**Hand-over note: delivery and video-call robot for hospital wards**

I have just been with a hospital that wants to keep staff out of isolation wards. It needs a self-driving delivery robot with a screen: it takes medicine, meals and files to preset beds and links patient and doctor by video. We build such machines to order, one hospital at a time, about ten a year.

- **Loads:** three separate loads of 10 kg each, set down 550 to 1,100 mm above the floor so that a patient can reach them from bed.
- **Screen:** the hospital's touch display, 222 x 144 x 16 mm with VESA 75 threads, its centre 850 to 1,050 mm up.
- **Size:** at most 600 mm wide, 650 long and 1,300 high. Empty mass at most 50 kg, for two porters at a step.
- **Driving:** at least 0.7 m/s, ramps of 1 in 12, floor joints 5 mm high. It must turn on the spot and move sideways up to a bed. It has to see people ahead and behind.
- **Power:** five hours' work at an average of 105 W. Their workshop has 24 V chargers (29.2 V, 5 A at most).
- **Safety:** a 60 N push at the top must not lift a wheel. A stop button must halt it without ending the call, and freeing the button must not restart it. Staff must be able to wheel it away when it is dead.
- **Ward life:** daily wiping with dilute disinfectant, the odd spilt cup, nudges from beds and trolleys. Projecting edges should be easy to see.

The hospital can pay about €11,000, so material and labour should stay under €7,000, with tooling paid off within the first ten.

We have an ordinary small workshop for metal and plastics, with welding, machine tools, printers and an electronics bench. Nearby suppliers do castings, sheet work, mouldings, formed plastics, profiles, rubber, plating and circuit boards.

# The design

**1. What the ward asks of the wheels**

I allow 45 kg empty, so 75 kg with all three loads. A 1 in 12 ramp then pulls back with 75 x 9.81 x 0.083 = 61 N. Speeding up at 0.8 m/s² on it adds 60 N. For braking, the worst case is every load behind the column; for a push at the top, it is the empty robot.

**2. Sideways to the bed: four mecanum wheels**

Two driven wheels with castors are cheaper, but cannot move sideways. With its rounded corners, a base of 524 x 560 mm sweeps a 750 mm circle when it turns, which is a lot beside a bed. Four steered wheels would need eight motors. Four bought 152 mm mecanum wheels need four.

- Torque: 121 N x 0.076 m / 4 = 2.3 N m a wheel. The 24 V gearmotors are rated at 3 N m, with 8 N m peak for sills.
- Speed: 100 rpm x π x 0.152 m = 0.8 m/s.
- Holding: the ramp asks 1.2 N m a wheel. A spring brake of 0.08 N m before a 30:1 gearhead holds 2.4.
- Width: each motor, with gearhead, brake and encoder, is 141 mm long. Two lie end to end with 5 mm between them, on a 420 mm track.

**3. Keeping all four wheels down**

A mecanum robot steers wrongly when a wheel hangs free, and on a rigid frame a 5 mm joint lifts one. A rocking axle would keep contact but cushion nothing. Each wheel therefore sits on a swinging pod, 110 mm from its pivot, against a rubber buffer.

At an estimated 40 N/mm at the wheel, a 5 mm joint shifts each wheel by 5/4 mm, or 50 N out of 110 N empty. Travel is 7 mm up and 5 mm down. The pod is alike above and below, so one part serves all four corners, which helps the cost.

The gearhead's shaft should carry no wheel load. Two 6001 bearings, 22 mm apart on centres, straddle the wheel's middle, and a jaw coupling passes only torque. With all loads at the rear and on the centre line, a rear wheel carries about 245 N at rest, or 25 kg; the wheels are rated at 35 kg. The hardest braking in reverse puts about 37 kg on each rear wheel for a moment, which is too much; the wheelbase asked for in section 8 makes it 33.6 kg, which has to be tested. Loads standing 50 mm off the centre line add 294 x 50 / 840 = 18 N to one rear wheel and bring it to 35.4 kg, over its rating: missed, so wheels with a higher rating must be chosen.

**4. Weight low, battery in the middle**

The chassis is welded from 25.4 mm square aluminium tube, 3 mm thick. Saw cuts and one jig suit ten a year; a casting would need a pattern. Crush tubes let bolts clamp solid metal.

The 6 kg battery hangs in a pan with its floor 35 mm above ground. It holds 24 V x 25 Ah = 600 Wh, and 600 / 105 = 5.7 h. It lifts through the electronics plate and leaves to the right, between deck posts.

**5. A lidar that sees front and back**

A single central mast would take the lidar's place, and a lidar on the nose would be blind behind. I put two slotted uprights 178 mm apart with the lidar between them, in a 52 mm gap between deck and waist. It scans at 403 mm, just over the uprights' 40 mm feet. The price is a blind sector of 28° on each side.

The uprights are 20 x 40 profile, the long side fore and aft. Three loads behind the column give about 46 N m at the deck and a 60 N push at the top 48 N m. Shared by two sections of about 2,500 mm³, that is 19 MPa.

**6. Three loads at bed height**

Two trays reach both ways from the column. The third load goes on a rear-only shelf, which leaves the front free for the screen. Well floors stand at 620, 798 and 976 mm.

Steel arms 3 mm thick and square aluminium bearers carry the floors; outboard of the arms the plastic skin spans about 60 mm on its own. Each tray is split down the middle and closes round the column from both sides. Pins set each arm's height, since slot nuts alone could slip.

**7. Covers without injection moulds**

Injection moulds for a 560 mm skirt could not be paid off in ten robots. Shells and trays are vacuum formed from ABS. Waist and column are flat ABS, laser cut and bent hot.

Nudges go into the frame: at the ends through plugs in the rails' open ends, at the sides through 4 mm steel brackets. A rubber strap covers each side seam and touches first. Red film marks the edges.

**8. Stopping, restarting and pushing by hand**

The button's two contacts feed a safety relay, which drops two contactors in series and the brakes. Computer and display are fed ahead of the contactors, so the call goes on. A separate rocker resets the relay, through contacts that show both contactors open. A switch behind the front hatch cuts the drives and frees the brakes for wheeling, with current from the battery or the charger.

Braking must not tip it. With all loads at the rear I estimate the centre of mass at 528 mm high and 124 mm ahead of the rear axle: 736 x 124 / 528 = 173 N to tip. The spring brakes give 4 x 2.4 / 0.076 = 126 N, to which the gearheads' friction adds. The drivers are set to brake with 163 N at most, friction included; both margins are thin and have to be tested. The wheelbase must therefore grow to 450 mm, so that tipping takes 736 x 164 / 528 = 229 N; the base becomes 641 mm long and sweeps 810 mm.

**9. Drips and leads**

Boards and computer hang on two roofed bulkheads, either side of an open middle through which drips fall past the sealed battery. Leads from the column run down the left upright, in its shadow from the lidar. They dip to 262 mm before climbing to the bulkheads, so drops fall off them. Motor leads pass under the electronics plate through grommets.

**Making**

- Tubes, uprights, feet and bearers: sawn and drilled. Straight cuts only.
- Hanger plates, deck and flat plates: laser-cut 6061.
- Pan, bulkheads and end panels: laser-cut and bent 5052, which takes a 3 mm inside radius.
- Tray and shelf arms, shell brackets: bent S355, zinc plated.
- Pods: milled 6061. Bearing housings and hubs: turned 6061.
- Wheel shafts and pivot rods: turned stainless 303.
- Shells and trays: vacuum formed, with draft on every wall, then routed.
- Waist lid and column lid: milled ABS plate.
- Holders for display, sensors and radio: printed.
- Buffers, pads, straps and bands: cut from tube, sheet or film.
- Bought: wheels, gearmotors, couplings, bearings, battery, drivers, converters, safety parts, computer, sensors, display.

**Assembly and service**

1. Weld the chassis and hanger plates, then ream the pivots in line.
2. Build four pods with motor, coupling, housing, shaft and wheel.
3. Fit electronics plate, pan, bulkheads, brackets, posts and boards.
4. Hang the pods on their rods; fit buffers and bolts.
5. Set deck, spine and lidar on the posts. Lower the waist over the uprights.
6. Working upward, fit arms, column covers and tray halves.
7. Fit the lid and cap. Hang the display; the face camera above locks it.
8. Fit the battery, then close shells and hatch.

Main switch, fuses and charge socket are behind the hatch, which magnets hold. Changing the battery means taking the shells off and undoing two screws, but the robot stays on its wheels.

**Check against the brief**

- Width, length, height: met, 544, 561 and 1,163 mm as drawn, and 641 mm long with the longer wheelbase.
- Empty mass 50 kg: 45 kg estimated as drawn; the longer base, stronger wheels, contact edges and reserve battery have yet to be added in; to be weighed.
- Three loads of 10 kg: heights met, 620 to 976 mm; the skin outboard of the arms is to be tested under load.
- Screen centre: met, 953 mm.
- Speed 0.7 m/s: met at 24 V, 0.8 m/s; missed as the battery nears its empty 20 V, at 0.8 x 20 / 24 = 0.67 m/s. It must head for its charger at 23 V; the hours that leaves are to be tested.
- Ramp: met at steady speed, 1.2 of 3 N m a wheel before rolling drag. Speeding up on it takes 2.3 and, with all loads at the rear, leaves only about 37 N, or 63 N with the longer wheelbase, on each front wheel, which may slip; to be tested. With rollers at 45° each wheel needs 121 / 4 x 1.41 = 43 N of grip for it, so the drivers must be set to speed up more gently than 0.8 m/s². The ramp rises 8 mm over the front overhang; the lowest edge is 23 mm up.
- 5 mm joints: to be tested.
- Sideways and on the spot: met by the four separate drives.
- Seeing ahead and behind: met by lidar and sonar. Nothing looks into the 28° at each side, which is where a sideways move goes, so those moves must be slow. A contact edge along each side must also stop them at a touch; the width limit leaves 28 mm a side for it.
- Five hours: 5.7 h by capacity; to be tested at 105 W.
- Chargers: met, 24 V pack, charge line fused at 6.3 A.
- 60 N push: 441 x 185 / 1,163 = 70 N empty for a push straight ahead or back, if the mass is centred; a diagonal push lifts one wheel sooner. At 60 N it gives 49.3 N m each way and takes 49.3 / 0.74 + 49.3 / 0.84 = 125 N off the far wheel, which carries 110: missed. Besides the longer wheelbase, the cap must go and the antennas must give way; pushed at 1,051 mm, that wheel then loses 103 N. To be tested. The margin is thin.
- Stop and restart: met by the circuit; to be proved on each robot.
- Wheeling by hand: met while the battery or a plugged-in charger can feed the brakes; missed with a flat battery away from a charger. A small reserve battery must feed the brakes then; its size is to be worked out.
- Spills: to be tested. The trays have an open 1 mm centre seam and do not hold liquid; a rubber strip must close it.
- Disinfectant and nudges: to be tested.
- Visible edges: met by red film and straps, except across the hatch and on the shelf's short front edges, which need the film too.
- €7,000, and tooling paid off within ten robots: neither is costed, and both sums are needed before release. Formed covers, sawn tube, bought wheels and one pod for all corners serve it.

I have yet to draw these changes into the model that follows. Wheelbase, cap, antennas, contact edges, reserve battery and stronger wheels hold up its release, as do the two cost sums; the rest can follow before delivery.

design.py (build123d, millimetres) builds the pieces and their assembly, and ends with product, the parts list, where each made piece names the folder of its shop programs. Its other words: bodies: what moves as one, the first standing still; joins: how the copies of a body hold; joints: a tree, each at 0 in the pose drawn; flexible: thin and springy; stops: copies that meet at the end of a range; rolls: how it runs on the floor; cables: drawn only; order: each copy with the way it comes from, and how far; show: about six seconds of the product at work; along: threaded on before the wire is fixed; carries: the load of its use; yearly: how many are made in a year; spec: the ratings, loads, sizes and flows of such a product; drives: what moves each axis; tools: tool points with their payload. Part 1 of 4:

FILE: design.py
import functools
import math

from build123d import *


# ---------------------------------------------------------------- Sizes

# Mecanum wheels, bought, and their hubs: z runs outboard along the axle, from the wheel's middle
WHEEL_D, TRACK, WHEELBASE = 152, 420, 370
AXLE_Z = WHEEL_D / 2
ROLLERS, ROLLER_ANGLE = 9, 45
ROLLER_D, ROLLER_END_D, TYRE_L = 28, 19.9, 67  # the barrel fills the wheel's circle
ROLLER_ORBIT = (WHEEL_D - ROLLER_D) / 2
ROLLER_SPAN, ROLLER_BOSS, ROLLER_PLAY, AXLE_D = 71, 10, 0.1, 6
CHEEK_T, CHEEK_D, CHEEK_TAB, CHEEK_ARM, CHEEK_SPAN, WHEEL_DRUM = 3, 92, 12, (-2, 13), 66, (76, 72)
HUB_D, HUB_FLANGE, HUB_SPIGOT, HUB_CUP, HUB_CUP_D, HUB_RECESS = 68, 16, 44, 38, 46, 28
HUB_FACE, HUB_FLOOR, HUB_SEAT = CHEEK_SPAN / 2, 12.5, 32.5  # under the outer cheek, the cup's floor and the washer's seat
HUB_PCD, HUB_SCREWS, HUB_TAP = 56, 6, 11
HUB_PILOT = HUB_SPIGOT - 0.2  # in the outer cheek's bore
KEY_W, KEY_L, STUB_KEY_L, KEY_IN_SHAFT, KEY_IN_HUB = 4, 16, 10, 2.5, 1.8  # DIN 6885

# Chassis, welded from 25.4 square tube
TUBE, TUBE_WALL, TUBE_CORNER = 25.4, 3, 0.5
RAIL_X, FRAME_L, FRAME_LOW = 155, 534, 120
FRAME_MID, FRAME_TOP = FRAME_LOW + TUBE / 2, FRAME_LOW + TUBE
CROSS_L, END_Y = 2 * RAIL_X - TUBE, (FRAME_L - TUBE) / 2
POST_X, POST_Y, POST_D, POST_TAP = 89, 106, 25, 20
SHEET, BEND_R = 3, 3  # aluminium sheet, and the arms' steel sheet
PLATE_W, PLATE_TOP = 330, FRAME_TOP + SHEET
PAN_BOLT_X, PANEL_BOLT_X, BRACKET_BOLT_Y = 45, 68, 30
HANGER_T, HANGER_R, HANGER_TOP, HANGER_WAIST = 5, 16, 70, 35  # the last two are half widths
BUMP_PAD, BUMP_PAD_X = (40, 22, 6), 115  # rubber, over each pod and behind each skirt

# Wheel pods: z runs outboard along the axle, from the robot's middle; x points to the pivot
PIVOT_Y, BUFFER_Y, POD_BUMP, POD_DROOP = 75, 135, 3.7, 2.5  # it swings up to the bump pad and down to the rebound buffer
POD_REACH, POD_BUFFER = WHEELBASE / 2 - PIVOT_Y, WHEELBASE / 2 - BUFFER_Y
POD_T, POD_D, POD_ARM, POD_FLOOR, POD_ROOM, POD_BLEND = 23, 62, 26, 5, 44, 8
POD_TAP, POD_PILOT = 10, 25.03
POD_IN, POD_OUT = RAIL_X - POD_T / 2, RAIL_X + POD_T / 2
POD_BOLT_HOLE, POD_KEY_HOLE = 13, 8  # for the buffers' sleeve and the coupling's set screw
ROD_D, ROD_HEAD, ROD_HEAD_T, ROD_END, ROD_GROOVE = 12, 16, 3, 4, (11.5, 1.1)  # groove for DIN 471
ROD_FIT, ROD_GRIP, ROD_CENTRE = ROD_D - 0.04, TUBE + 2 * HANGER_T + 0.6, 2
BUSH_D, BUSH_L, BUSH_FLANGE = 14, 9, 20
BUFFER_D, BUFFER_BORE, REBOUND_L, REBOUND_GAP = 26, 10.5, 10, 3.2  # rubber of 80 Shore A: 40 N/mm at the wheel
SLEEVE_D, SLEEVE_WALL, SLEEVE_HOLE = 10, 1.5, 10.1  # round every bolt through a tube, so that it clamps solid metal
BUFFER_SQUEEZE = 1.5  # of the load buffer, under the robot's own weight
BUFFER_L, REBOUND_LOW = FRAME_LOW - AXLE_Z - POD_ARM / 2 + BUFFER_SQUEEZE, AXLE_Z - POD_ARM / 2 - REBOUND_GAP - REBOUND_L
BUFFER_SLEEVE_L, CRUSH_L = FRAME_TOP - TUBE_WALL - REBOUND_LOW, TUBE - TUBE_WALL
MOTOR_D, GEAR_L, CAN_L, BRAKE_L, ENCODER_L = 42, 42, 67, 18, 14
MOTOR_SHAFT, MOTOR_FLAT, MOTOR_SHAFT_L, MOTOR_BOSS, MOTOR_PCD, MOTOR_TAP = 8, 3, 22, 25, 35, 8
COUPLING_D, COUPLING_HUB, COUPLING_GAP, JAW_L, JAW_ROOT, SPIDER_BORE, SET_SCREW_L = 25, 11, 12, 11, 15.4, 12.4, 6  # jaw coupling 25 x 34
COUPLING_AT, COUPLING_L = POD_IN + POD_FLOOR + 1, 2 * COUPLING_HUB + COUPLING_GAP
WHEEL_BEARING = (12, 28, 8)  # 6001
SHAFT_FIT, HOUSING_FIT = WHEEL_BEARING[0] + 0.005, WHEEL_BEARING[1] + 0.01  # k5 under the ring that turns, H7 round the one that stands
SHAFT_D, SHAFT_STUB, SHAFT_COLLAR, SHAFT_TAP = 12, 12, 3, 13
SPACER_L, SPACER_D = 14, 16  # the bearings straddle the wheel's middle
BEARING_AT = [COUPLING_AT + COUPLING_L + SHAFT_COLLAR + k * (WHEEL_BEARING[2] + SPACER_L) for k in (0, 1)]
HOUSING_SPIGOT, HOUSING_FLANGE, HOUSING_NOSE, HOUSING_BORE, HOUSING_L, HOUSING_PCD = 2.5, 5.5, 36, 24, 54.5, 53
HOUSING_PILOT, HOUSING_SEAT, HOUSING_CLIP = POD_ROOM - 0.04, BEARING_AT[0] - POD_OUT, BEARING_AT[1] + WHEEL_BEARING[2] - POD_OUT
HOUSING_ROOM, HOUSING_SHOULDER = 28, 2  # round the coupling
HOUSING_GROOVE = (29.4, 1.3)  # DIN 472
SHAFT_SLIDE, SHAFT_SEATS = SHAFT_D - 0.02, 2 * WHEEL_BEARING[2] + SPACER_L  # the ends slide into hub and coupling
SHAFT_L = TRACK / 2 + HUB_SEAT - 1 - BEARING_AT[0]
INNER_SPACER, OUTER_SPACER = (SPACER_D, SHAFT_D + 0.1, SPACER_L), (WHEEL_BEARING[1] - 0.1, HOUSING_BORE, SPACER_L)
HUB_SPACER = (*INNER_SPACER[:2], TRACK / 2 + HUB_FLOOR - BEARING_AT[1] - WHEEL_BEARING[2])
KEY_AT, STUB_KEY_AT = TRACK / 2 + (HUB_FLOOR + HUB_SEAT) / 2 - 0.5, COUPLING_AT + COUPLING_L - COUPLING_HUB / 2

# Battery, in a pan under the frame; it lifts out through the plate and leaves to the right, between the posts
BATTERY, PAN_LOW, PAN_W, PAN_STOP, PAN_FLANGE = (216, 174, 104), 35, 140, (100, 28), 120
BATTERY_SOCKET, BATTERY_ROOM, BATTERY_LIFT = (-30, -60), 3, 122
HOLD_BAR, HOLD_BAR_Y, HOLD_BAR_SCREWS, PAD = (266, 30, 5), 49, 250, (120, 30, 9)

# Two bulkheads stand between the electronics and the open middle; their roofs lead drips back to it
FRONT_BULKHEAD_W, REAR_BULKHEAD_W = 250, 224  # the start switch passes the rear one as its shell slides on
BULKHEAD_FOOT, BULKHEAD_Y, BULKHEAD_TOP, ROOF_Y, ROOF_RISE = 92, 127, 312, 152, 5
FOOT_TOP = PLATE_TOP + SHEET

# Electronics: the middle of each unit and the pitch of its screws. On a bulkhead, x runs to the right as one faces it, and y is the height
STANDOFF_L, PCB_T, BOARD_CORNER = 12, 1.6, 3
BOARD_Z = FRAME_TOP + STANDOFF_L
CONTROL_AT, CONTROL, CONTROL_HOLES = (-61, 236), (124, 110), (116, 102)
POWER_AT, POWER, POWER_HOLES = (63, 250), (120, 76), (112, 68)
COMPUTER_AT, COMPUTER, COMPUTER_HOLES = (-56, 240), (112, 112, 44), (124, 90)
COMPUTER_PORTS = (-36, -12, 12, 36)
USB_HUB_AT, INJECTOR_AT, MODULE, MODULE_HOLES = (70, 250), (70, 205), (60, 34, 22), 70
BATTERY_WAY, HARNESS_WAY = (18, 174), (42, 290)  # grommets in the front and the rear bulkhead
DRIVER_X, DRIVER_Y, DRIVER, DRIVER_HOLES = -95, 194, (84, 62), (76, 54)
CONVERTER_AT, CONVERTER, CONVERTER_HOLES = [(x, 178) for x in (0, 60, 120)], (58, 62, 24), 72
CONVERTER_VOLTS = (5, 12, 19)
CONTACTOR_AT, CONTACTOR_D, CONTACTOR_H, CONTACTOR_HOLES = [(x, -196) for x in (76, 128)], 40, 46, 54
RELAY_AT, RELAY, RELAY_HOLES = (-131, -28), (22.5, 99, 114), 110
MOTOR_WAY, WAY_D = (-46, 158), 25  # grommets in the plate
PANEL_W, PANEL_Y, PANEL_TOP, PANEL_ROWS = 156, 238, 208, (168, 181, 194)  # behind the end tube, out of a bump's reach
SWITCH_X, FUSE_X, SOCKET_X = -30, 6, 36
SWITCH_NECK, FUSE_NECK, SOCKET_NECK, RELEASE_NECK = 22, 15, 16, 12  # the third is GX16
SWITCH_BODY, FUSE_BODY, SOCKET_BODY, RELEASE_BODY = (40, 40, (6, 20, 10)), (22, 40, (10, 10, 8)), (19, 8, None), (18, 22, (4, 4, 10))  # across, deep, knob
FAN, FAN_T, FAN_BORE, FAN_HUB, FAN_PITCH, FAN_Z = 60, 15, 57, 29, 50, 190

# Sensor deck and spine
DECK_TOP, DECK_W, DECK_L = 358, 2 * POST_X + TUBE, 2 * POST_Y + TUBE
DECK_LOW = DECK_TOP - SHEET - TUBE
POST_L = DECK_LOW - FOOT_TOP
LIDAR_Y, LIDAR_D, LIDAR_BASE, LIDAR_HEAD, LIDAR_PCD = 8, 62, 29, 22, 48
SCAN_Z = 403  # over the spine's feet and under the waist
TIE_AT = [(0, -108), (-66, -108), (66, -108)]
HARNESS_AT, HARNESS_SLOT, HARNESS_TIE_Z = (-62, 2), (56, 22), (560, 700, 860)  # inside the column
RIBBON_X, LANES, LANE_PITCH = -105, 10, 4.5  # over the deck the leads lie side by side on the left upright, in its shadow from the lidar
CABLE_TIE, CABLE_TIE_Z = (3.6, 1.2), (372, 394)
GROMMET_LINING, GROMMET_LIP, GROMMET_LIP_T = 3, 2, 2
SPINE_W, SPINE_D, SPINE_PORT, SPINE_TAP = 20, 40, 4.2, 20  # 20 x 40 profile
SLOT, SLOT_LIP, SLOT_W, SLOT_SIDE, SLOT_DEEP = 6.2, 1.6, 11, 3.4, 6.1  # slot 6
FOOT, FOOT_T, FOOT_HOLE = 40, 5, 25  # 40 x 40 x 5 angle

# Base shell
SHELL_X, SHELL_Y, SHELL_LOW, SHELL_DRAFT, SHELL_CORNER = 262, 280, 26, 1.5, 24
KNEE_Z, KNEE_R, SHELL_TOP, SHELL_TOP_X = 213, 45, 347, 116
WALL, SEAM, BOND = 3, 1, 0.1  # formed and bent ABS, and the cement between two edges
KNEE_X = SHELL_X - (KNEE_Z - SHELL_LOW) * math.tan(math.radians(SHELL_DRAFT))
SLOPE = math.degrees(math.atan2(KNEE_X - SHELL_TOP_X, SHELL_TOP - KNEE_Z))
SHELL_SCREW_Y, SHELL_SCREW_Z, BRACKET_W, BRACKET_LOW, BRACKET_T, BRACKET_R = 42, (50, 102), 110, 38, 4, 8
SHELL_PLUG, SPIGOT, SPIGOT_L, SPIGOT_NOSE, SHELL_PLUG_GAP = 36, TUBE - 2 * TUBE_WALL - 0.6, 25, 3, 0.5  # into the rails' open ends
STRAP_W, STRAP_T = 50, 10
HATCH_W, HATCH_LOW, HATCH_TOP, HATCH_T = 148, 23, 205, 4
KEEPER, KEEPER_X, KEEPER_Z, MAGNET_X, MAGNET_PITCH, MAGNET_D, HATCH_MAGNET_T = (36, 150), 74, 112, 65, 120, 10, 2
MAGNET_POCKET = MAGNET_D + 0.1
PEG_Z, PEG_DEEP = 82, 3  # off the middle, so that the hatch fits one way up
SONAR_X, SONAR_Z, SONAR_PITCH, SONAR_HOLE = 197, 55, 26, 16.5  # HC-SR04: two 16 mm cans
SONAR_HOLDER, SONAR_SCREWS, SONAR_CAN = (56, 28, 9), (41, 17), 12.5
VENT, VENT_Z, VENT_PITCH, VENTS = (60, 5), 175, 10, 4
ROCKER_Y, ROCKER_DOWN, ROCKER_CUT, ROCKER_CORNER = 72, 30, (28.5, 22), 2
SKIRT_BAND, TRAY_BAND = (72, 132), (-32, -16)
BAND_T, BAND_GLUE = 0.5, 0.05

# Waist, with the depth camera and the stop button
WAIST_LOW, WAIST_TOP, WAIST_X, WAIST_DRAFT, WAIST_CORNER = 410, 590, 122, 3, 22
WAIST_Y, WAIST_EDGE, WAIST_FLOOR, WAIST_LID_T, WAIST_SEAM = 115, 8, 413, 10, 0.4
WAIST_LID_Z = WAIST_TOP - WAIST_LID_T
WAIST_SLOT, WAIST_TEE, WAIST_SLOT_TOP = 13, (34, 11), 460
POINTER_WAY_Z, KERB, KERB_W = 570, 2, 3  # a kerb keeps spills out of the lid's windows
BAR, BAR_REAR, BAR_Y, BAR_Z, BAR_LENSES = (226, 40, 26), 180, -144, 487, (-51, -10, 10)
BAR_SCREW_X, BAR_LEAD_X, BAR_WAY_Z = 26, 50, 483  # the lead leaves beside the yoke
TILT_Z, TILT, STEM_T, STEM_ARM, STEM_Y, STEM_SCREWS = 452, 9, 10, 14, -108, (-98, -80)
STEM_PIVOT, STEM_TAP = 5.1, 10
YOKE_W, YOKE_WALL, YOKE_WINDOW, YOKE_NECK, YOKE_TOP, YOKE_EARS, POINTER_Z, POINTER_D = 72, 3.5, 40, 23, 534, 30, 525, 10
STOP_Y, STOP_Z, STOP_BOX, STOP_BASE, STOP_LID = -15, 468, 62, 6, 26
STOP_COLLAR, STOP_HEAD, STOP_HEAD_L, STOP_TRAVEL = 4, 30, 16, 5
STOP_SCREWS, STOP_LID_SCREWS, STOP_LID_SEAT, STOP_WAY = 40, 50, 20, (-18, 10)
BACKING, BACKING_Y, BACKING_GAP = (40, 56), -4, 0.8

# Trays and the rear shelf: z runs from the rim
TRAY_Z, TRAY_PITCH = 640, 178
RIMS = [TRAY_Z + k * TRAY_PITCH for k in range(3)]
TRAY_X, TRAY_Y, TRAY_H, TRAY_CORNER, TRAY_EDGE, TRAY_DRAFT = 197, 275, 47, 30, 6, 3
TRAY_BOTTOM, TRAY_BOTTOM_EDGE = 4, 3
TRAY_SKIRT = TRAY_H - TRAY_BOTTOM
RIM_W, LEDGE_W, LEDGE, WELL, WELL_CORNER, WELL_DRAFT, RIDGE = 14, 15, 7, 20, 26, 30, (-50, -20)
LUG_X, LUG_L, LUG_W, LUG_DROP = 181, 24, 14, 1  # on each side ledge, at the middle of the well
SHELF_Y, SHELF_CORNER = 20, 9
SHELF_BOND = 0.2  # cement under the holders, with room for the formed skin's scatter
ARM_Y, ARM_FLANGE, ARM_SCREW_Z = 245, 26, (-24, 10)
SHELF_SCREW_Z, TRAY_SCREW_Y, SHELF_SCREW_Y = (-60, -8), (-225, -140, 140, 225), (90, 225)
ARM_EAR, ARM_CORNER, SHELF_FLANGE_Y, SHELF_HAUNCH = 9, 3, 28, (36, 50)  # the shelf arm's web stays deep until its flange has begun
ARM_X = POST_X + SPINE_W / 2
ARM_R = 5.7  # inside the bend of the arms' S355
BEARER, BEARER_Y, BEARER_TAP = 12, (75, 155), 12  # square bar under the wells' floors
BEARER_Z = -WELL - WALL - BEARER / 2
TRAY_SCREW_X, SHELF_SCREW_X = ARM_X + 17, ARM_X + SHEET - 17

# Column and head
COLUMN_X, COLUMN_CORNER, HEAD_TOP = 133, 10, 998
COLUMN_FRONT, COLUMN_REAR = -SPINE_D / 2 - WALL, 55
COLUMN_MID, COLUMN_HALF = (COLUMN_FRONT + COLUMN_REAR) / 2, (COLUMN_REAR - COLUMN_FRONT) / 2
COLUMN_LOW, COLUMN_TOP, HEAD_LOW = RIMS[0] - WELL - WALL, RIMS[1] - TRAY_H, RIMS[1] - WELL - WALL
SEAL_T, SEAL_H, SEAL_GAP = 1, 22, 0.7  # foam between the column and the trays' notches
COLUMN_SCREW_Z, HEAD_SCREW_Z, CRADLE_SCREW_Z = 755, 925, (918, 986)
COVER_SPACER_D, COVER_SPACER_L = 12, COLUMN_REAR - WALL - SPINE_D / 2
SPINE_L = HEAD_TOP - DECK_TOP
SMILE_Z, SMILE_W, SMILE_RISE, SMILE_SLOT = 842, 56, 19, 7
SPEAKER_Z, SPEAKER, SPEAKER_PITCH, SPEAKER_FLANGE, BAFFLE = 853, 52, 42, 1.5, (76, 58, 10)
DISPLAY_WAY, DISPLAY_WAY_D, MIC_WAY = (2, 932), 20, (-112, 38)  # holes for the leads
RADIO_WAY_X, RADIO_WAY = 110, (6, 24)  # an open notch behind the display, so that no plug need pass
LID_X, LID_T, LID_EDGE, LID_WAY = 130, 24, 5, (58, -11)
LID_TOP = HEAD_TOP + LID_T
LID_BORE, LID_BORE_DEEP, LID_TAP = 10, 6, 10
CAP_FOOT, CAP_FLARE, CAP_SHOULDER, CAP_H, CAP_CREST, CAP_CORNER, CAP_EDGE = 102, 142, 124, 141, (53, 37), 14, 5
CAP_T, CAP_Y, CAP_SCREW_X, CAP_TAP = 20, 11, 50, 16
DISPLAY, DISPLAY_Z, SCREEN, DISPLAY_SCREWS = (222, 144, 16), 953, (177, 104), (215, 51)
SCREEN_ROOM = 1  # all round the glass
BEZEL_EYE, BEZEL_EYE_D = (88, 62), 3
VESA, VESA_TAP, CRADLE = 75, 10, (200, 92, 11)  # VESA 75
HANGING_SCREW, HANGING_HEAD, HANGING_PLAY, DISPLAY_LIFT = (5, 6, 8), (9, 4), 0.2, 14  # shoulder screw: across, long, thread; its head
DISPLAY_BACK = COLUMN_FRONT - CRADLE[2]
DISPLAY_FRONT, DISPLAY_TOP = DISPLAY_BACK - DISPLAY[2], DISPLAY_Z + DISPLAY[1] / 2
PLUG_Z, PLUG_TONGUE, PLUG_GRIP = (944, 966), [(13.9, 4.4), (6.9, 1.8)], [(17, 9, 15), (8, 6, 7)]  # HDMI A and micro USB
EYE, EYE_Z, EYE_DEEP, EYE_FACE, EYE_SCREWS, LENS_D = 36, 1030, 16, 2, 28, 13
EYE_FLOOR, EYE_TAIL_Y, EYE_TAIL_TOP = 2, -12, 1029
MIC_X, MIC_Z, MIC_D, MIC_FOAM, LYRE_R, MIC_BLOCK = -156, 1032, 20, (38, 42), 29, (40, 38, 27)
MIC_Y, MIC_FLOOR, LYRE_PITCH = -2, 10, 30
RADIO_X, RADIO_LOW, RADIO, ANTENNA_TOP, ANTENNA_D, ANTENNA_PITCH = 159, 865, (36, 24, 161), 1159, 11.5, 24
RADIO_SEAM = (30, 0.6)  # of its end cap: height and width
RADIO_BACK, RADIO_LUG, RADIO_SCREW_Z, RADIO_HOLDER_W = 13, 4, (938, 1007), 24

# Standard fasteners: clearance holes, and head or nut sizes by thread
CLEAR = {3: 3.4, 4: 4.5, 5: 5.5, 6: 6.6}
CAP_HEAD = {3: (5.5, 3, 2.5), 4: (7, 4, 3), 5: (8.5, 5, 4), 6: (10, 6, 5)}
BUTTON_HEAD = {3: (5.7, 1.65, 2), 4: (7.6, 2.2, 2.5), 5: (9.5, 2.75, 3)}
PAN_HEAD = {2.2: (4.2, 1.8), 2.9: (5.5, 2.4)}
LOCK_NUT = {4: (7, 3.2, 5), 5: (8, 4.7, 6.2), 6: (10, 5.2, 7)}
CLINCH = {3: (4.2, 6.3, 1.5), 4: (5.4, 7.9, 2), 5: (6.4, 8.7, 2)}
LEAD_IN = 0.5  # chamfers of shafts and bores
PIN_D, PIN_L, PIN_HOLE = 4, 8, 4.1  # ISO 2338: the hatch's pegs, and the pins that set each arm's height and level
INSERT_D, INSERT_L = 5, 6  # heat-set, M4
PILOT = {2.2: 1.7, 2.9: 2.3}
STANDOFF_D = 4.2
HUB_WASHER, BUFFER_WASHER = (20, CLEAR[5], CHEEK_T), (25, 6.4, 1.5)  # outside, bore, thickness

# ---------------------------------------------------------------- Helpers

X, Y, Z = Vector(1, 0, 0), Vector(0, 1, 0), Vector(0, 0, 1)
UP = (Align.CENTER, Align.CENTER, Align.MIN)
DOWN = (Align.CENTER, Align.CENTER, Align.MAX)
BOTH = (-1, 1)
CUT = Mode.SUBTRACT


def sin(degrees):
    return math.sin(math.radians(degrees))


def cos(degrees):
    return math.cos(math.radians(degrees))


def tan(degrees):
    return math.tan(math.radians(degrees))


def at(origin, z=Z, x=None):
    """A place with its z axis along z and its x axis along x."""
    return Location(Plane(origin, x_dir=x, z_dir=z))


def grid(pitch, middle=(0, 0)):
    """The four corners of a rectangle of holes."""
    return [(middle[0] + i * pitch[0] / 2, middle[1] + j * pitch[1] / 2) for i in BOTH for j in BOTH]


def ring(pcd, count, start=0):
    return [(pcd / 2 * cos(start + 360 * k / count), pcd / 2 * sin(start + 360 * k / count)) for k in range(count)]


def turned(points):
    """A body of revolution about z, from its half section (diameter, z)."""
    with BuildPart() as body:
        with BuildSketch(Plane.XZ):
            with BuildLine():
                Polyline(*[(d / 2, z) for d, z in points], close=True)
            make_face()
        revolve(axis=Axis.Z)
    return body.part


def lead_in(d, z, way, side=1, size=LEAD_IN):
    """A chamfer in such a section, from the end face at z to a shaft (side 1) or bore (-1) that runs on that way."""
    return [(d - 2 * side * size, z), (d, z + way * size)]


def sleeve(outside, bore, length, edge=0.0):
    with BuildPart() as body:
        Cylinder(outside / 2, length, align=UP)
        Hole(bore / 2)
        if edge:
            chamfer(body.edges().filter_by(GeomType.CIRCLE), edge)
    return body.part


def bent(points, thickness, radius):
    """The section of a bent sheet that lies on the left of a line of points, with that inside radius at each bend."""
    line = [Vector(p) for p in points]
    ways = [(b - a).normalized() for a, b in zip(line, line[1:])]
    lefts = [Z.cross(w) for w in ways]
    far = [p + (a + b) * (thickness / (1 + a.dot(b))) for p, a, b in zip(line, lefts[:1] + lefts, lefts + lefts[-1:])]
    with BuildSketch() as section:
        with BuildLine():
            Polyline(*line, *far[::-1], close=True)
        make_face()
        for k in range(1, len(line) - 1):
            inside, outside = (far[k], line[k]) if ways[k - 1].cross(ways[k]).Z > 0 else (line[k], far[k])
            fillet(section.vertices().sort_by_distance(inside)[0], radius)
            fillet(section.vertices().sort_by_distance(outside)[0], radius + thickness)
    return section.sketch


def drafted(half_x, front, rear, low, height, angle, corners):
    """A block that narrows upward, its front and rear corners rounded by the two radii."""
    with BuildPart() as block:
        with BuildSketch(Plane.XY.offset(low)):
            with Locations((0, (front + rear) / 2)):
                Rectangle(2 * half_x, rear - front)
        extrude(amount=height)
        draft(block.faces().filter_by(Axis.Z, reverse=True), Plane.XY.offset(low), angle)
        for end, radius in zip((0, -1), corners):
            fillet(block.edges().filter_by(lambda e: abs(e.tangent_at().Z) > 0.9).group_by(Axis.Y)[end], radius)
    return block.part


def region(x0, x1, y0, y1, z0, z1):
    return Solid.make_box(x1 - x0, y1 - y0, z1 - z0, Plane((x0, y0, z0)))


def mirrored(part, plane=Plane.YZ):
    with BuildPart() as other:
        add(part.mirror(plane))
    return other.part


def on_skirt(turn, along, z, depth=0):
    """A place on the skirt, z outward and y up; turn is 0 at the front and 90 on the right."""
    half = SHELL_X if turn % 180 else SHELL_Y
    return Rot(0, 0, turn) * at((along, (z - SHELL_LOW) * tan(SHELL_DRAFT) - half, z), (0, -cos(SHELL_DRAFT), sin(SHELL_DRAFT)), X) * Pos(0, 0, -depth)


def on_waist(turn, along, z, depth=0):
    """A place on the waist's wall, in the same way."""
    half = WAIST_X if turn % 180 else WAIST_Y
    return Rot(0, 0, turn) * at((along, (z - WAIST_LOW) * tan(WAIST_DRAFT) - half, z), (0, -cos(WAIST_DRAFT), sin(WAIST_DRAFT)), X) * Pos(0, 0, -depth)


def roller_place(k, hand):
    """Roller k in its wheel: z along the roller, x outward."""
    return Rot(0, 0, 360 * k / ROLLERS) * at((ROLLER_ORBIT, 0, 0), (0, hand * sin(ROLLER_ANGLE), cos(ROLLER_ANGLE)), X)


ROCKER_PLACE = at((SHELL_TOP_X + ROCKER_DOWN * sin(SLOPE), ROCKER_Y, SHELL_TOP - ROCKER_DOWN * cos(SLOPE)), (cos(SLOPE), 0, sin(SLOPE)), (-sin(SLOPE), 0, cos(SLOPE)))
STOP_PLACE = on_waist(90, STOP_Y, STOP_Z)
ABOUT_FACE = Rot(0, 0, 180)

# ---------------------------------------------------------------- Base covers


@functools.cache
def shell_body(inset):
    """The skirted pyramid, or the room that lies inset inside it. It runs on past the shell's foot and top."""
    tangent = KNEE_R * tan((SLOPE - SHELL_DRAFT) / 2)
    centre_x = KNEE_X + tangent * sin(SHELL_DRAFT) - KNEE_R * cos(SHELL_DRAFT)
    centre_z = KNEE_Z - tangent * cos(SHELL_DRAFT) - KNEE_R * sin(SHELL_DRAFT)
    angles = [SHELL_DRAFT + (SLOPE - SHELL_DRAFT) * k / 4 for k in range(5)]
    knee = [(centre_x + (KNEE_R - inset) * cos(a), centre_z + (KNEE_R - inset) * sin(a)) for a in angles]
    foot = (knee[0][0] + knee[0][1] * tan(SHELL_DRAFT), 0)
    peak = (knee[-1][0] - (SHELL_TOP + 20 - knee[-1][1]) * tan(SLOPE), SHELL_TOP + 20)
    with BuildPart() as body:
        for rows in ([foot, knee[0]], knee, [knee[-1], peak]):
            for half, z in rows:
                with BuildSketch(Plane.XY.offset(z)):
                    RectangleRounded(2 * half, 2 * (half + SHELL_Y - SHELL_X), SHELL_CORNER - inset)
            loft(ruled=len(rows) == 2)
    return body.part


SONAR_HOLES = [on_skirt(0, side * SONAR_X + can * SONAR_PITCH / 2, SONAR_Z) for side in BOTH for can in BOTH]
SHELL_HOLES = [on_skirt(90 * side, -side * SHELL_SCREW_Y, z) for side in BOTH for z in SHELL_SCREW_Z]
VENT_ROWS = [VENT_Z + (k - (VENTS - 1) / 2) * VENT_PITCH for k in range(VENTS)]


@functools.cache
def half_shell():
    """What both shells share: the half that faces -y, with its sonar and screw holes."""
    with BuildPart() as shell:
        add(shell_body(0))
        add(shell_body(WALL), mode=CUT)
        add(region(-300, 300, -300, -SEAM / 2, SHELL_LOW, SHELL_TOP), mode=Mode.INTERSECT)
        with Locations(*SONAR_HOLES):
            Cylinder(SONAR_HOLE / 2, 4 * WALL, mode=CUT)
        with Locations(*SHELL_HOLES):
            Cylinder(CLEAR[4] / 2, 4 * WALL, mode=CUT)
    return shell.part


def hatch_opening():
    """Seen from the front; it runs out through the shell's foot."""
    with BuildSketch() as opening:
        Rectangle(HATCH_W + 2 * SEAM, HATCH_TOP + SEAM, align=(Align.CENTER, Align.MIN))
        fillet(opening.vertices(), 3.5)  # the router's corners
    return opening.sketch


def make_front_shell():
    with BuildPart() as shell:
        add(half_shell())
        with BuildSketch(Plane.XZ.offset(SHELL_Y - 30)):
            add(hatch_opening())
        extrude(amount=40, mode=CUT)
    return shell.part


def make_rear_shell():
    with BuildPart() as shell:
        add(half_shell())
        with BuildSketch(Plane.XZ.offset(SHELL_Y - 30)):
            with Locations(*[(0, z) for z in VENT_ROWS]):
                SlotOverall(*VENT)
        extrude(amount=40, mode=CUT)
        with BuildSketch(Plane(ABOUT_FACE * ROCKER_PLACE)):
            RectangleRounded(*ROCKER_CUT, ROCKER_CORNER)
        extrude(amount=2 * WALL, both=True, mode=CUT)
    return shell.part


def make_seam_strap():
    """A rubber bumper over the seam, bonded to the rear shell; the front shell slides in under it."""
    with BuildPart() as strap:
        with BuildSketch(Plane.XZ):
            add(bent([(SHELL_TOP_X, SHELL_TOP), (KNEE_X, KNEE_Z), (SHELL_X, SHELL_LOW)], STRAP_T, KNEE_R))
        extrude(amount=STRAP_W / 2, both=True)
    return strap.part


def band(half_x, front, rear, low, angle, corners, heights):
    """A closed loop of adhesive film round a drafted block, between two heights."""
    skins = [drafted(half_x + out, front - out, rear + out, low, heights[1] - low + 5, angle, [r + out for r in corners]) for out in (BAND_GLUE + BAND_T, BAND_GLUE)]
    with BuildPart() as loop:
        add(skins[0])
        add(skins[1], mode=CUT)
        add(region(-300, 300, -300, 300, *heights), mode=Mode.INTERSECT)
    return loop.part


def skirt_band(start):
    with BuildPart() as strip:
        add(band(SHELL_X, -SHELL_Y, SHELL_Y, SHELL_LOW, SHELL_DRAFT, [SHELL_CORNER] * 2, SKIRT_BAND))
        add(region(start, 300, -300, -STRAP_W / 2 - SEAM, 0, KNEE_Z), mode=Mode.INTERSECT)
        with Locations(*SHELL_HOLES):
            Cylinder(BUTTON_HEAD[4][0] / 2 + 0.7, 4 * WALL, mode=CUT)
    return strip.part


@functools.cache
def make_right_skirt_band():
    return skirt_band(HATCH_W / 2 + SEAM)


def make_left_skirt_band():
    return mirrored(make_right_skirt_band())


def make_rear_skirt_band():
    return skirt_band(-300)


HATCH_H, HATCH_Z = HATCH_TOP - HATCH_LOW, (HATCH_TOP + HATCH_LOW) / 2
HATCH_MAGNETS = grid((2 * MAGNET_X, MAGNET_PITCH), (0, KEEPER_Z - HATCH_Z))
HATCH_PEGS = [(side * MAGNET_X, PEG_Z - HATCH_Z) for side in BOTH]


def make_hatch():
    """It rests on two pegs and magnets hold it in; a hand pulls it off by its lower edge to reach the main switch, fuses and charge socket."""
    with BuildPart() as hatch:
        with BuildSketch():
            RectangleRounded(HATCH_W, HATCH_H, 2.5)
        extrude(amount=HATCH_T)
        with Locations(*HATCH_MAGNETS):
            Cylinder(MAGNET_POCKET / 2, HATCH_MAGNET_T, align=UP, mode=CUT)
        with Locations(*HATCH_PEGS):
            Cylinder(PIN_HOLE / 2, PEG_DEEP, align=UP, mode=CUT)
    return hatch.part


def make_hatch_keeper():
    """Bonded inside the shell on each side of the opening: the hatch's rebate, its magnets and the hole that its peg rests in."""
    with BuildPart() as keeper:
        with BuildSketch():
            RectangleRounded(*KEEPER, 4)
            with Locations(*[(MAGNET_X - KEEPER_X, end * MAGNET_PITCH / 2) for end in BOTH]):
                Circle(MAGNET_D / 2 + 0.1, mode=CUT)
            with Locations((MAGNET_X - KEEPER_X, PEG_Z - KEEPER_Z)):
                Circle(CLEAR[PIN_D] / 2, mode=CUT)
        extrude(amount=-WALL)
    return keeper.part


def make_shell_plug():
    """Bonded inside the skirt. Its spigot slides into a rail and carries the shell's end; its shoulder takes a bump. z = 0 is the rail's end."""
    low, top = (-on_skirt(0, 0, FRAME_MID + end * SHELL_PLUG / 2, WALL + BOND).position.Y - FRAME_L / 2 for end in BOTH)
    with BuildPart() as plug:
        with BuildSketch(Plane.YZ):
            Polygon((-SHELL_PLUG / 2, SHELL_PLUG_GAP), (SHELL_PLUG / 2, SHELL_PLUG_GAP), (SHELL_PLUG / 2, top), (-SHELL_PLUG / 2, low), align=None)
        extrude(amount=SHELL_PLUG / 2, both=True)
        with BuildSketch(Plane.XY.offset(SHELL_PLUG_GAP)):
            RectangleRounded(SPIGOT, SPIGOT, SPIGOT_NOSE + 1)
        extrude(amount=-SPIGOT_L)
        chamfer(plug.faces().sort_by(Axis.Z)[0].edges(), SPIGOT_NOSE)
    return plug.part


SONAR_PINS = [(side * SONAR_SCREWS[0] / 2, side * SONAR_SCREWS[1] / 2) for side in BOTH]


def make_sonar_holder():
    width, height, depth = SONAR_HOLDER
    with BuildPart() as holder:
        with BuildSketch():
            RectangleRounded(width, height, 4)
            with GridLocations(SONAR_PITCH, 0, 2, 1):
                Circle(SONAR_HOLE / 2, mode=CUT)
            with Locations(*SONAR_PINS):
                Circle(PILOT[2.2] / 2, mode=CUT)
        extrude(amount=-depth)
    return holder.part


# ---------------------------------------------------------------- Waist, trays, column and head


def waist_body(inset):
    half_x, half_y = (half - inset / cos(WAIST_DRAFT) for half in (WAIST_X, WAIST_Y))
    return drafted(half_x, -half_y, half_y, WAIST_LOW, WAIST_LID_Z - BOND - WAIST_LOW, WAIST_DRAFT, [WAIST_CORNER - inset] * 2)


FOOT_HOLES = grid((2 * POST_X, SPINE_D + 2 * FOOT_HOLE))


def spine_windows():
    with BuildSketch() as windows:
        with GridLocations(2 * POST_X, 0, 2, 1):
            RectangleRounded(SPINE_W + 3, SPINE_D + 3, 3)
    return windows.sketch


def lid_windows():
    """Openings for the two uprights and the harness."""
    with BuildSketch() as windows:
        add(spine_windows())
        with Locations(HARNESS_AT):
            SlotOverall(*HARNESS_SLOT, rotation=90)
    return windows.sketch


def waist_slot():
    """Seen from the front, from the waist's foot: the way of the camera's stem."""
    with BuildSketch() as slot:
        with Locations((0, WAIST_SLOT_TOP - WAIST_LOW)):
            Rectangle(WAIST_SLOT, WAIST_SLOT_TOP - WAIST_LOW + 10, align=(Align.CENTER, Align.MAX))
            Rectangle(*WAIST_TEE, align=(Align.CENTER, Align.MAX))
        fillet(slot.vertices(), 3)
    return slot.sketch


STOP_SEATS = [STOP_PLACE * Pos(0, end * STOP_SCREWS / 2) for end in BOTH]
BAR_WAY = on_waist(0, BAR_LEAD_X, BAR_WAY_Z)
WAIST_HOLES = [*[(seat, CLEAR[4]) for seat in STOP_SEATS], (STOP_PLACE * Pos(STOP_WAY[0], 0), STOP_WAY[1]), (on_waist(0, 0, POINTER_WAY_Z), 8), (BAR_WAY, DISPLAY_WAY_D)]


def make_waist():
    """One sheet, bent hot round four corners; its ends meet at the back."""
    with BuildPart() as waist:
        add(waist_body(0))
        add(waist_body(WALL), mode=CUT)
        add(region(-WAIST_SEAM / 2, WAIST_SEAM / 2, 0, 2 * WAIST_Y, WAIST_LOW, WAIST_TOP), mode=CUT)
        with BuildSketch(Plane(on_waist(0, 0, WAIST_LOW))):
            add(waist_slot())
        extrude(amount=-WALL - 1, mode=CUT)
        for place, d in WAIST_HOLES:
            with Locations(place):
                Cylinder(d / 2, 4 * WALL, mode=CUT)
    return waist.part


def make_stop_backing():
    """Bonded inside the waist: the stop station is screwed to it from outside, and a blow goes through it into the upright."""
    width, height = BACKING
    low, top = (on_waist(90, 0, STOP_Z + end * height / 2, WALL + BOND).position for end in BOTH)
    with BuildPart() as backing:
        with BuildSketch(Plane.XZ):
            Polygon((ARM_X + BACKING_GAP, low.Z), (low.X, low.Z), (top.X, top.Z), (ARM_X + BACKING_GAP, top.Z), align=None)
        extrude(amount=width / 2, both=True)
        with Locations(*[Pos(0, -BACKING_Y) * seat * Pos(0, 0, -WALL - BOND) for seat in STOP_SEATS]):
            Hole(INSERT_D / 2, INSERT_L + 3)
    return backing.part


def waist_lid_outline():
    narrowing = (WAIST_LID_Z - WAIST_LOW) * tan(WAIST_DRAFT)
    with BuildSketch() as outline:
        RectangleRounded(2 * (WAIST_X - narrowing), 2 * (WAIST_Y - narrowing), WAIST_CORNER)
    return outline.sketch


def waist_kerbs():
    """One round the right window, and one round the left window and the harness."""
    window, harness = SPINE_W / 2 + 1.5 + KERB_W, HARNESS_AT[0] + HARNESS_SLOT[1] / 2 + KERB_W
    with BuildSketch() as kerbs:
        with Locations((POST_X, 0)):
            RectangleRounded(2 * window, SPINE_D + 3 + 2 * KERB_W, 3 + KERB_W)
        with Locations((harness, HARNESS_AT[1])):
            RectangleRounded(harness + POST_X + window, HARNESS_SLOT[0] + 2 * KERB_W, 3 + KERB_W, align=(Align.MAX, Align.CENTER))
    return kerbs.sketch


def make_waist_lid():
    with BuildPart() as lid:
        extrude(waist_lid_outline(), amount=WAIST_LID_T)
        fillet(lid.faces().sort_by(Axis.Z)[-1].edges(), WAIST_EDGE)
        extrude(waist_kerbs(), amount=WAIST_LID_T + KERB)
        extrude(lid_windows(), amount=WAIST_LID_T + KERB, mode=CUT)
        with Locations(*FOOT_HOLES):
            Hole(CLEAR[5] / 2)
    return lid.part


TRAY_FORM = (-TRAY_Y, TRAY_CORNER, ((RIM_W - TRAY_Y, RIDGE[0]), (RIDGE[1], TRAY_Y - RIM_W)))
SHELF_FORM = (SHELF_Y, SHELF_CORNER, ((SHELF_Y + RIM_W, TRAY_Y - RIM_W),))


@functools.cache
def tray_body(form, inset, below=0):
    """A whole tray with its stepped wells, or the room that lies inset under its skin."""
    front, corner, wells = form
    spread = below * tan(TRAY_DRAFT) - inset
    grow = inset * tan((90 - WELL_DRAFT) / 2)
    with BuildPart() as lug:
        with BuildSketch():
            RectangleRounded(LUG_W - 2 * grow, LUG_L - 2 * grow, 5 - grow)
        extrude(amount=LUG_DROP - LEDGE, taper=-WELL_DRAFT)
        fillet(lug.faces().sort_by(Axis.Z)[-1].edges(), 4 - inset)
    with BuildPart() as body:
        add(drafted(TRAY_X + spread, front - spread, TRAY_Y + spread, -TRAY_SKIRT - below, TRAY_SKIRT + below - inset, TRAY_DRAFT, [corner - inset, TRAY_CORNER - inset]))
        fillet(body.faces().sort_by(Axis.Z)[-1].edges(), TRAY_EDGE - inset)
        for y0, y1 in wells:
            for top, depth, step in ((0, LEDGE, -grow), (-LEDGE, WELL - LEDGE, LEDGE_W - grow)):
                with BuildSketch(Plane.XY.offset(top - inset)):
                    with Locations((0, (y0 + y1) / 2)):
                        RectangleRounded(2 * (TRAY_X - RIM_W - step), y1 - y0 - 2 * step, WELL_CORNER - step / 2)
                extrude(amount=-depth, taper=WELL_DRAFT, mode=CUT)
                new = body.edges(Select.LAST)
                lip, floor = (new.filter_by_position(Axis.Z, z - inset - 0.01, z - inset + 0.01) for z in (top, top - depth))
                fillet(lip, 4 - inset)
                fillet(floor, 2 + inset)
            with Locations(*[(side * LUG_X, (y0 + y1) / 2, -LUG_DROP - inset) for side in BOTH]):
                add(lug.part)
    return body.part


def column_notch(half_x=COLUMN_X + SEAL_GAP, front=COLUMN_FRONT - SEAL_GAP, rear=COLUMN_REAR + SEAL_GAP, corner=COLUMN_CORNER + SEAL_GAP):
    with BuildSketch() as notch:
        with Locations((0, (front + rear) / 2)):
            RectangleRounded(2 * half_x, rear - front, corner)
    return notch.sketch


def tray_half(form):
    with BuildPart() as half:
        add(tray_body(form, 0))
        add(tray_body(form, WALL, 5), mode=CUT)
        add(region(SEAM / 2, 300, -300, 300, BOND - TRAY_SKIRT, 5), mode=Mode.INTERSECT)
        extrude(column_notch(), amount=-TRAY_H, mode=CUT)
    return half.part


@functools.cache
def make_right_tray():
    return tray_half(TRAY_FORM)


def make_left_tray():
    return mirrored(make_right_tray())


@functools.cache
def make_right_shelf():
    return tray_half(SHELF_FORM)


def make_left_shelf():
    return mirrored(make_right_shelf())


def bottom_outline(form):
    front, corner, _ = form
    with BuildSketch() as outline:
        with Locations((0, front)):
            Rectangle(2 * TRAY_X, TRAY_Y - front, align=(Align.CENTER, Align.MIN))
        fillet(outline.vertices().group_by(Axis.Y)[-1], TRAY_CORNER)
        fillet(outline.vertices().group_by(Axis.Y)[0], corner)
    return outline.sketch


def tray_bottom(form, notch, screws):
    """The routed plate that closes a tray half from below."""
    with BuildPart() as bottom:
        extrude(bottom_outline(form), amount=TRAY_BOTTOM)
        fillet(bottom.faces().sort_by(Axis.Z)[0].edges(), TRAY_BOTTOM_EDGE)
        add(region(SEAM / 2, 300, -300, 300, -1, TRAY_H), mode=Mode.INTERSECT)
        extrude(notch, amount=TRAY_BOTTOM, mode=CUT)
        with Locations(*screws):
            Cylinder(CLEAR[4] / 2, 3 * TRAY_BOTTOM, mode=CUT)
    return bottom.part


TRAY_SCREWS = [(TRAY_SCREW_X, y) for y in TRAY_SCREW_Y]
SHELF_SCREWS = [(SHELF_SCREW_X, y) for y in SHELF_SCREW_Y]


def make_right_tray_bottom():
    return tray_bottom(TRAY_FORM, column_notch(ARM_X + 4, -SPINE_D / 2 - 0.5, COLUMN_REAR - WALL, 4), TRAY_SCREWS)


def make_left_tray_bottom():
    return mirrored(make_right_tray_bottom())


def make_right_shelf_bottom():
    return tray_bottom(SHELF_FORM, column_notch(), SHELF_SCREWS)


def make_left_shelf_bottom():
    return mirrored(make_right_shelf_bottom())


def tray_band(form, front_start):
    front, corner, _ = form
    with BuildPart() as strip:
        add(band(TRAY_X, front, TRAY_Y, -TRAY_SKIRT, TRAY_DRAFT, [corner, TRAY_CORNER], TRAY_BAND))
        add(region(-300, SEAM, -300, 300, -TRAY_H, 0), mode=CUT)
        add(region(-300, front_start, -300, front + 10, -TRAY_H, 0), mode=CUT)
    return strip.part


@functools.cache
def make_right_tray_band():
    return tray_band(TRAY_FORM, SEAM)


def make_left_tray_band():
    return mirrored(make_right_tray_band())


@functools.cache
def make_right_shelf_band():
    return tray_band(SHELF_FORM, RADIO_X + RADIO[0] / 2 + 1)


def make_left_shelf_band():
    return mirrored(make_right_shelf_band())


def cover_channel(low, top, openings):
    """Half of the column's skin, bent hot: its face looks to -y, and its legs end just short of y = 0."""
    with BuildPart() as cover:
        with BuildSketch(Plane.XY.offset(low)):
            add(bent([(-COLUMN_X, -0.2), (-COLUMN_X, -COLUMN_HALF), (COLUMN_X, -COLUMN_HALF), (COLUMN_X, -0.2)], WALL, COLUMN_CORNER - WALL))
        extrude(amount=top - low)
        with BuildSketch(Plane.XZ.offset(COLUMN_HALF)):
            add(openings)
        extrude(amount=-WALL, mode=CUT)
    return cover.part


def make_column_seal():
    """Foam tape round the foot of each cover, drawn free: the tray's notch squeezes it."""
    half_x, half_y = COLUMN_X + SEAL_T, COLUMN_HALF + SEAL_T
    with BuildPart() as seal:
        with BuildSketch():
            add(bent([(-half_x, -0.2), (-half_x, -half_y), (half_x, -half_y), (half_x, -0.2)], SEAL_T, COLUMN_CORNER))
        extrude(amount=SEAL_H)
    return seal.part


def spine_holes(*heights):
    with BuildSketch() as holes:
        with Locations(*[(side * POST_X, z) for side in BOTH for z in heights]):
            Circle(CLEAR[5] / 2)
    return holes.sketch


def make_column_cover():
    return cover_channel(COLUMN_LOW, COLUMN_TOP, spine_holes(COLUMN_SCREW_Z))


def make_face_panel():
    with BuildSketch() as openings:
        with BuildLine(mode=Mode.PRIVATE):
            smile = ThreePointArc((-SMILE_W / 2, SMILE_Z + SMILE_RISE), (0, SMILE_Z), (SMILE_W / 2, SMILE_Z + SMILE_RISE))
        SlotArc(smile, SMILE_SLOT)
        add(spine_holes(*CRADLE_SCREW_Z))
        with Locations((RADIO_WAY_X, HEAD_TOP)):
            SlotOverall(2 * RADIO_WAY[1], RADIO_WAY[0], rotation=90)
    with BuildPart() as panel:
        add(cover_channel(HEAD_LOW, HEAD_TOP, openings.sketch))
        with BuildSketch(Plane.YZ.offset(-COLUMN_X)):
            with Locations((DISPLAY_WAY[0] - COLUMN_MID, DISPLAY_WAY[1])):
                Circle(DISPLAY_WAY_D / 2)
        extrude(amount=WALL, mode=CUT)
    return panel.part


def make_head_back():
    with BuildSketch() as openings:
        add(spine_holes(HEAD_SCREW_Z))
        with Locations(*[(side * (ARM_X + SHEET - ARM_FLANGE / 2), RIMS[2] - (TRAY_SKIRT + WELL + WALL) / 2) for side in BOTH]):
            RectangleRounded(ARM_FLANGE + 4, TRAY_SKIRT - WELL - WALL + 4, 2)  # the shelf's arms pass through
    return cover_channel(HEAD_LOW, HEAD_TOP, openings.sketch)


LID_SCREWS = [(side * POST_X, -SPINE_D / 4) for side in BOTH]
CAP_SCREWS = [(side * CAP_SCREW_X, CAP_Y) for side in BOTH]


def lid_outline():
    return column_notch(LID_X, COLUMN_FRONT, COLUMN_REAR, COLUMN_CORNER)


def make_column_lid():
    with BuildPart() as lid:
        extrude(lid_outline(), amount=LID_T)
        fillet(lid.faces().sort_by(Axis.Z)[-1].edges(), LID_EDGE)
        with Locations(Plane.XY.offset(LID_T)):
            with Locations(*LID_SCREWS):
                CounterBoreHole(CLEAR[5] / 2, LID_BORE / 2, LID_BORE_DEEP)
            with Locations(*CAP_SCREWS):
                Hole(CLEAR[5] / 2)
            with Locations(LID_WAY, MIC_WAY):
                Hole(LID_BORE / 2)
            with Locations((0, EYE_TAIL_Y)):
                Hole(4 / 2, LID_TAP)
    return lid.part


def cap_outline():
    right = [(CAP_FOOT, 0), (CAP_FLARE, CAP_SHOULDER), (CAP_CREST[0], CAP_SHOULDER), (CAP_CREST[1], CAP_H)]
    with BuildSketch() as outline:
        with BuildLine():
            Polyline(*right, *[(-x, y) for x, y in right[::-1]], close=True)
        make_face()
        fillet([v for v in outline.vertices() if v.Y > 1], CAP_CORNER)
    return outline.sketch


def make_cap_plate():
    with BuildPart() as cap:
        extrude(cap_outline(), amount=CAP_T / 2, both=True)
        fillet([e for e in cap.edges() if abs(e.center().Z) > CAP_T / 4 and e.center().Y > 1], CAP_EDGE)
        with Locations(*[at((x, 0, 0), -Y) for x, _ in CAP_SCREWS]):
            Hole(5 / 2, CAP_TAP)
    return cap.part


# ---------------------------------------------------------------- Holders of the sensors, display and radio

BAR_LOW, BAR_TOP = BAR_Z - BAR[2] / 2, BAR_Z + BAR[2] / 2
YOKE_PLAY, YOKE_STOP = 0.25, (12, 9)  # the stop's half length, and its height over the pivot
YOKE_HALF, YOKE_LOW = BAR[1] / 2 + YOKE_PLAY + YOKE_WALL, BAR_LOW - YOKE_WALL - 2

def make_camera_stem():
    """Stands on the waist's floor and reaches out through the slot. x is the product's y, and y its z."""
    low, top, tip = WAIST_FLOOR + SHEET, TILT_Z + STEM_ARM / 2, BAR_Y - STEM_ARM
    with BuildPart() as stem:
        with BuildSketch() as outline:
            with BuildLine():
                Polyline((STEM_Y, low), (STEM_SCREWS[1] + 8, low), (STEM_SCREWS[1] + 8, low + 18), (STEM_Y + 16, top), (tip, top), (tip, top - STEM_ARM), (STEM_Y, top - STEM_ARM), close=True)
            make_face()
            fillet(outline.vertices().sort_by_distance((STEM_Y, top - STEM_ARM))[0], 5)
            fillet(outline.vertices().sort_by_distance((tip, top - STEM_ARM))[0], 10)
            with Locations((BAR_Y, TILT_Z)):
                Circle(STEM_PIVOT / 2, mode=CUT)
        extrude(amount=STEM_T / 2, both=True)
        with Locations(*[at((y, low, 0), -Y) for y in STEM_SCREWS]):
            Hole(4 / 2, STEM_TAP)
    return stem.part


def make_camera_yoke():
    """Wraps the depth camera, carries the pointer, and clamps the stem between its ears. y = 0 is the pivot."""
    half, top, low = YOKE_HALF, BAR_TOP + YOKE_PLAY + YOKE_WALL, YOKE_LOW
    right = [(YOKE_W / 2, low), (YOKE_W / 2, top + 2), (YOKE_NECK / 2, top + 12), (YOKE_NECK / 2, YOKE_TOP)]
    with BuildPart() as yoke:
        add(region(-YOKE_W / 2, YOKE_W / 2, -half, half, low, top))
        with BuildSketch(Plane.XZ.offset(half)):
            with BuildLine():
                Polyline(*right, *[(-x, z) for x, z in right[::-1]], close=True)
            make_face()
            with Locations((0, POINTER_Z)):
                Circle(POINTER_D / 2 + 0.1, mode=CUT)
        extrude(amount=-18)
        add(region(-YOKE_W, YOKE_W, YOKE_WALL - half, half - YOKE_WALL, BAR_LOW, top - YOKE_WALL), mode=CUT)
        with BuildSketch(Plane.XZ.offset(half)):
            with BuildLine():
                arch = ThreePointArc((-YOKE_WINDOW / 2, BAR_TOP), (0, top + 4), (YOKE_WINDOW / 2, BAR_TOP))
                Polyline(arch @ 1, (YOKE_WINDOW / 2, low), (-YOKE_WINDOW / 2, low), arch @ 0)
            make_face()
        extrude(amount=-10, mode=CUT)
        with BuildSketch(Plane.YZ) as ears:
            with Locations((0, low)):
                Rectangle(2 * YOKE_STOP[0], low - TILT_Z + 8, align=(Align.CENTER, Align.MAX))
            fillet([v for v in ears.sketch_local.vertices() if v.Y < TILT_Z], 8)
            with Locations((0, TILT_Z)):
                Circle(5.2 / 2, mode=CUT)
        extrude(amount=YOKE_EARS / 2, both=True)
        add(region(-STEM_T / 2, STEM_T / 2, -half, half, TILT_Z - 20, TILT_Z + YOKE_STOP[1]), mode=CUT)
        with Locations(*[at((side * BAR_SCREW_X, 0, low), -Z) for side in BOTH]):
            Hole(CLEAR[4] / 2, BAR_LOW - low)
    return yoke.part


CRADLE_FLOOR = 4  # under the screw heads
CRADLE_SCREWS = [(side * POST_X, z - DISPLAY_Z) for side in BOTH for z in CRADLE_SCREW_Z]


def make_display_cradle():
    """The display's four shoulder screws drop into its slots; the face camera's tail keeps them there."""
    width, height, depth = CRADLE
    lip = HANGING_SCREW[1] - HANGING_PLAY
    with BuildPart() as cradle:
        with BuildSketch():
            RectangleRounded(width, height, 8)
            RectangleRounded(width - 40, VESA - 18, 8, mode=CUT)
        extrude(amount=depth)
        for across, deep in ((HANGING_SCREW[0] + HANGING_PLAY, depth), (HANGING_HEAD[0] + 1, depth - lip)):
            with BuildSketch():
                with Locations(*grid((VESA, VESA), (0, (DISPLAY_LIFT + HANGING_PLAY) / 2))):
                    SlotCenterToCenter(DISPLAY_LIFT, across, rotation=90)
            extrude(amount=deep, mode=CUT)
        with Locations(*[(x, y, depth) for x, y in CRADLE_SCREWS]):
            CounterBoreHole(CLEAR[5] / 2, 5.5, depth - CRADLE_FLOOR)
    return cradle.part


def make_speaker_baffle():
    """Bonded behind the smile; its black face is what the slot shows."""
    width, height, depth = BAFFLE
    with BuildPart() as baffle:
        with BuildSketch():
            RectangleRounded(width, height, 6)
            Circle(SPEAKER / 2 - 3, mode=CUT)
            with Locations(*grid((SPEAKER_PITCH, SPEAKER_PITCH))):
                Circle(PILOT[2.9] / 2, mode=CUT)
        extrude(amount=depth)
    return baffle.part


def make_eye_case():
    """The face camera's case: z runs forward from the display's face. Its tail lies over the display, on the lid."""
    over, top, tail = DISPLAY_TOP - EYE_Z + 0.3, EYE_TAIL_TOP - EYE_Z, DISPLAY_FRONT - EYE_TAIL_Y
    with BuildPart() as case:
        with BuildSketch():
            RectangleRounded(EYE, EYE, 2)
        extrude(amount=EYE_DEEP)
        with BuildSketch(Plane.XY.offset(EYE_FLOOR)):
            Rectangle(EYE - 4, EYE - 4)
            with Locations(*grid((EYE - 6, EYE - 6))):
                RectangleRounded(8, 8, 2, mode=CUT)
        extrude(amount=EYE_DEEP, mode=CUT)
        with Locations(*[(x, y, EYE_DEEP) for x, y in grid((EYE_SCREWS, EYE_SCREWS))]):
            Hole(PILOT[2.2] / 2, 9)
        add(region(-10, 10, over, top, tail - 7, 0))
        add(region(-10, 10, LID_TOP - EYE_Z, top, tail - 7, tail + 7))
        with Locations(at((0, top, tail), Y)):
            Hole(CLEAR[4] / 2, 10)
        with Locations(at((EYE / 2, 2, 6), X)):
            Hole(3, 3)  # the camera's lead
    return case.part


def make_eye_face():
    with BuildPart() as face:
        with BuildSketch():
            RectangleRounded(EYE, EYE, 2)
            Circle(LENS_D / 2 + 0.3, mode=CUT)
            with Locations(*grid((EYE_SCREWS, EYE_SCREWS))):
                Circle(2.5 / 2, mode=CUT)
        extrude(amount=EYE_FACE)
    return face.part


def shelf_front(z):
    """Where a holder's back lies at a height, on the shelf's drafted front wall."""
    return SHELF_Y - SHELF_BOND + (z - RIMS[2] + TRAY_SKIRT) * tan(TRAY_DRAFT)


MIC_SEAT = RIMS[2] - 1


def make_microphone_block():
    """Bonded to the front of the left shelf; z = 0 is the lyre's seat."""
    width, depth, height = MIC_BLOCK
    with BuildPart() as block:
        with BuildSketch(Plane.YZ):
            Polygon((SHELF_Y - depth, -height), (shelf_front(MIC_SEAT - height), -height), (shelf_front(MIC_SEAT), 0), (SHELF_Y - depth, 0), align=None)
        extrude(amount=width / 2, both=True)
        fillet(block.edges().filter_by(Axis.Z), 3)
        with Locations(at((0, MIC_Y, -height), -Z)):
            CounterBoreHole(CLEAR[4] / 2, 4.5, height - MIC_FLOOR)
    return block.part


def make_radio_holder():
    """Bonded to the front of the right shelf; its lugs reach above and below it."""
    low, top, lug = RIMS[2] - TRAY_SKIRT, RIMS[2] - TRAY_EDGE, RADIO_BACK + RADIO_LUG
    with BuildPart() as holder:
        with BuildSketch(Plane.YZ):
            Polygon((RADIO_BACK, RADIO_SCREW_Z[0] - 7), (lug, RADIO_SCREW_Z[0] - 7), (lug, low - 3), (shelf_front(low), low), (shelf_front(top), top), (lug, top + 5), (lug, RADIO_SCREW_Z[1] + 7), (RADIO_BACK, RADIO_SCREW_Z[1] + 7), align=None)
        extrude(amount=RADIO_HOLDER_W / 2, both=True)
        with Locations(*[at((0, lug, z), Y) for z in RADIO_SCREW_Z]):
            Hole(CLEAR[4] / 2)
    return holder.part


# ---------------------------------------------------------------- Bought devices in view


def make_depth_camera():
    width, depth, height = BAR
    with BuildPart() as camera:
        with BuildSketch():
            Polygon((-width / 2, -depth / 2), (width / 2, -depth / 2), (width / 2, 6 - depth / 2), (BAR_REAR / 2, depth / 2), (-BAR_REAR / 2, depth / 2), (-width / 2, 6 - depth / 2), align=None)
        extrude(amount=height / 2, both=True)
        fillet(camera.edges().filter_by(Axis.Z, reverse=True).filter_by(Axis.X, reverse=True), 4)
        with Locations(*[at((x, -depth / 2, 0), -Y) for x in BAR_LENSES]):
            Hole(7, 1.5)
        with Locations(*[at((side * BAR_SCREW_X, 0, -height / 2), -Z) for side in BOTH]):
            Hole(4 / 2, 8)
    return camera.part


def make_depth_lens():
    with BuildPart() as lens:
        Cylinder(6.5, 1.2, align=UP)
        chamfer(lens.edges().sort_by(Axis.Z)[-1], 0.6)
    return lens.part
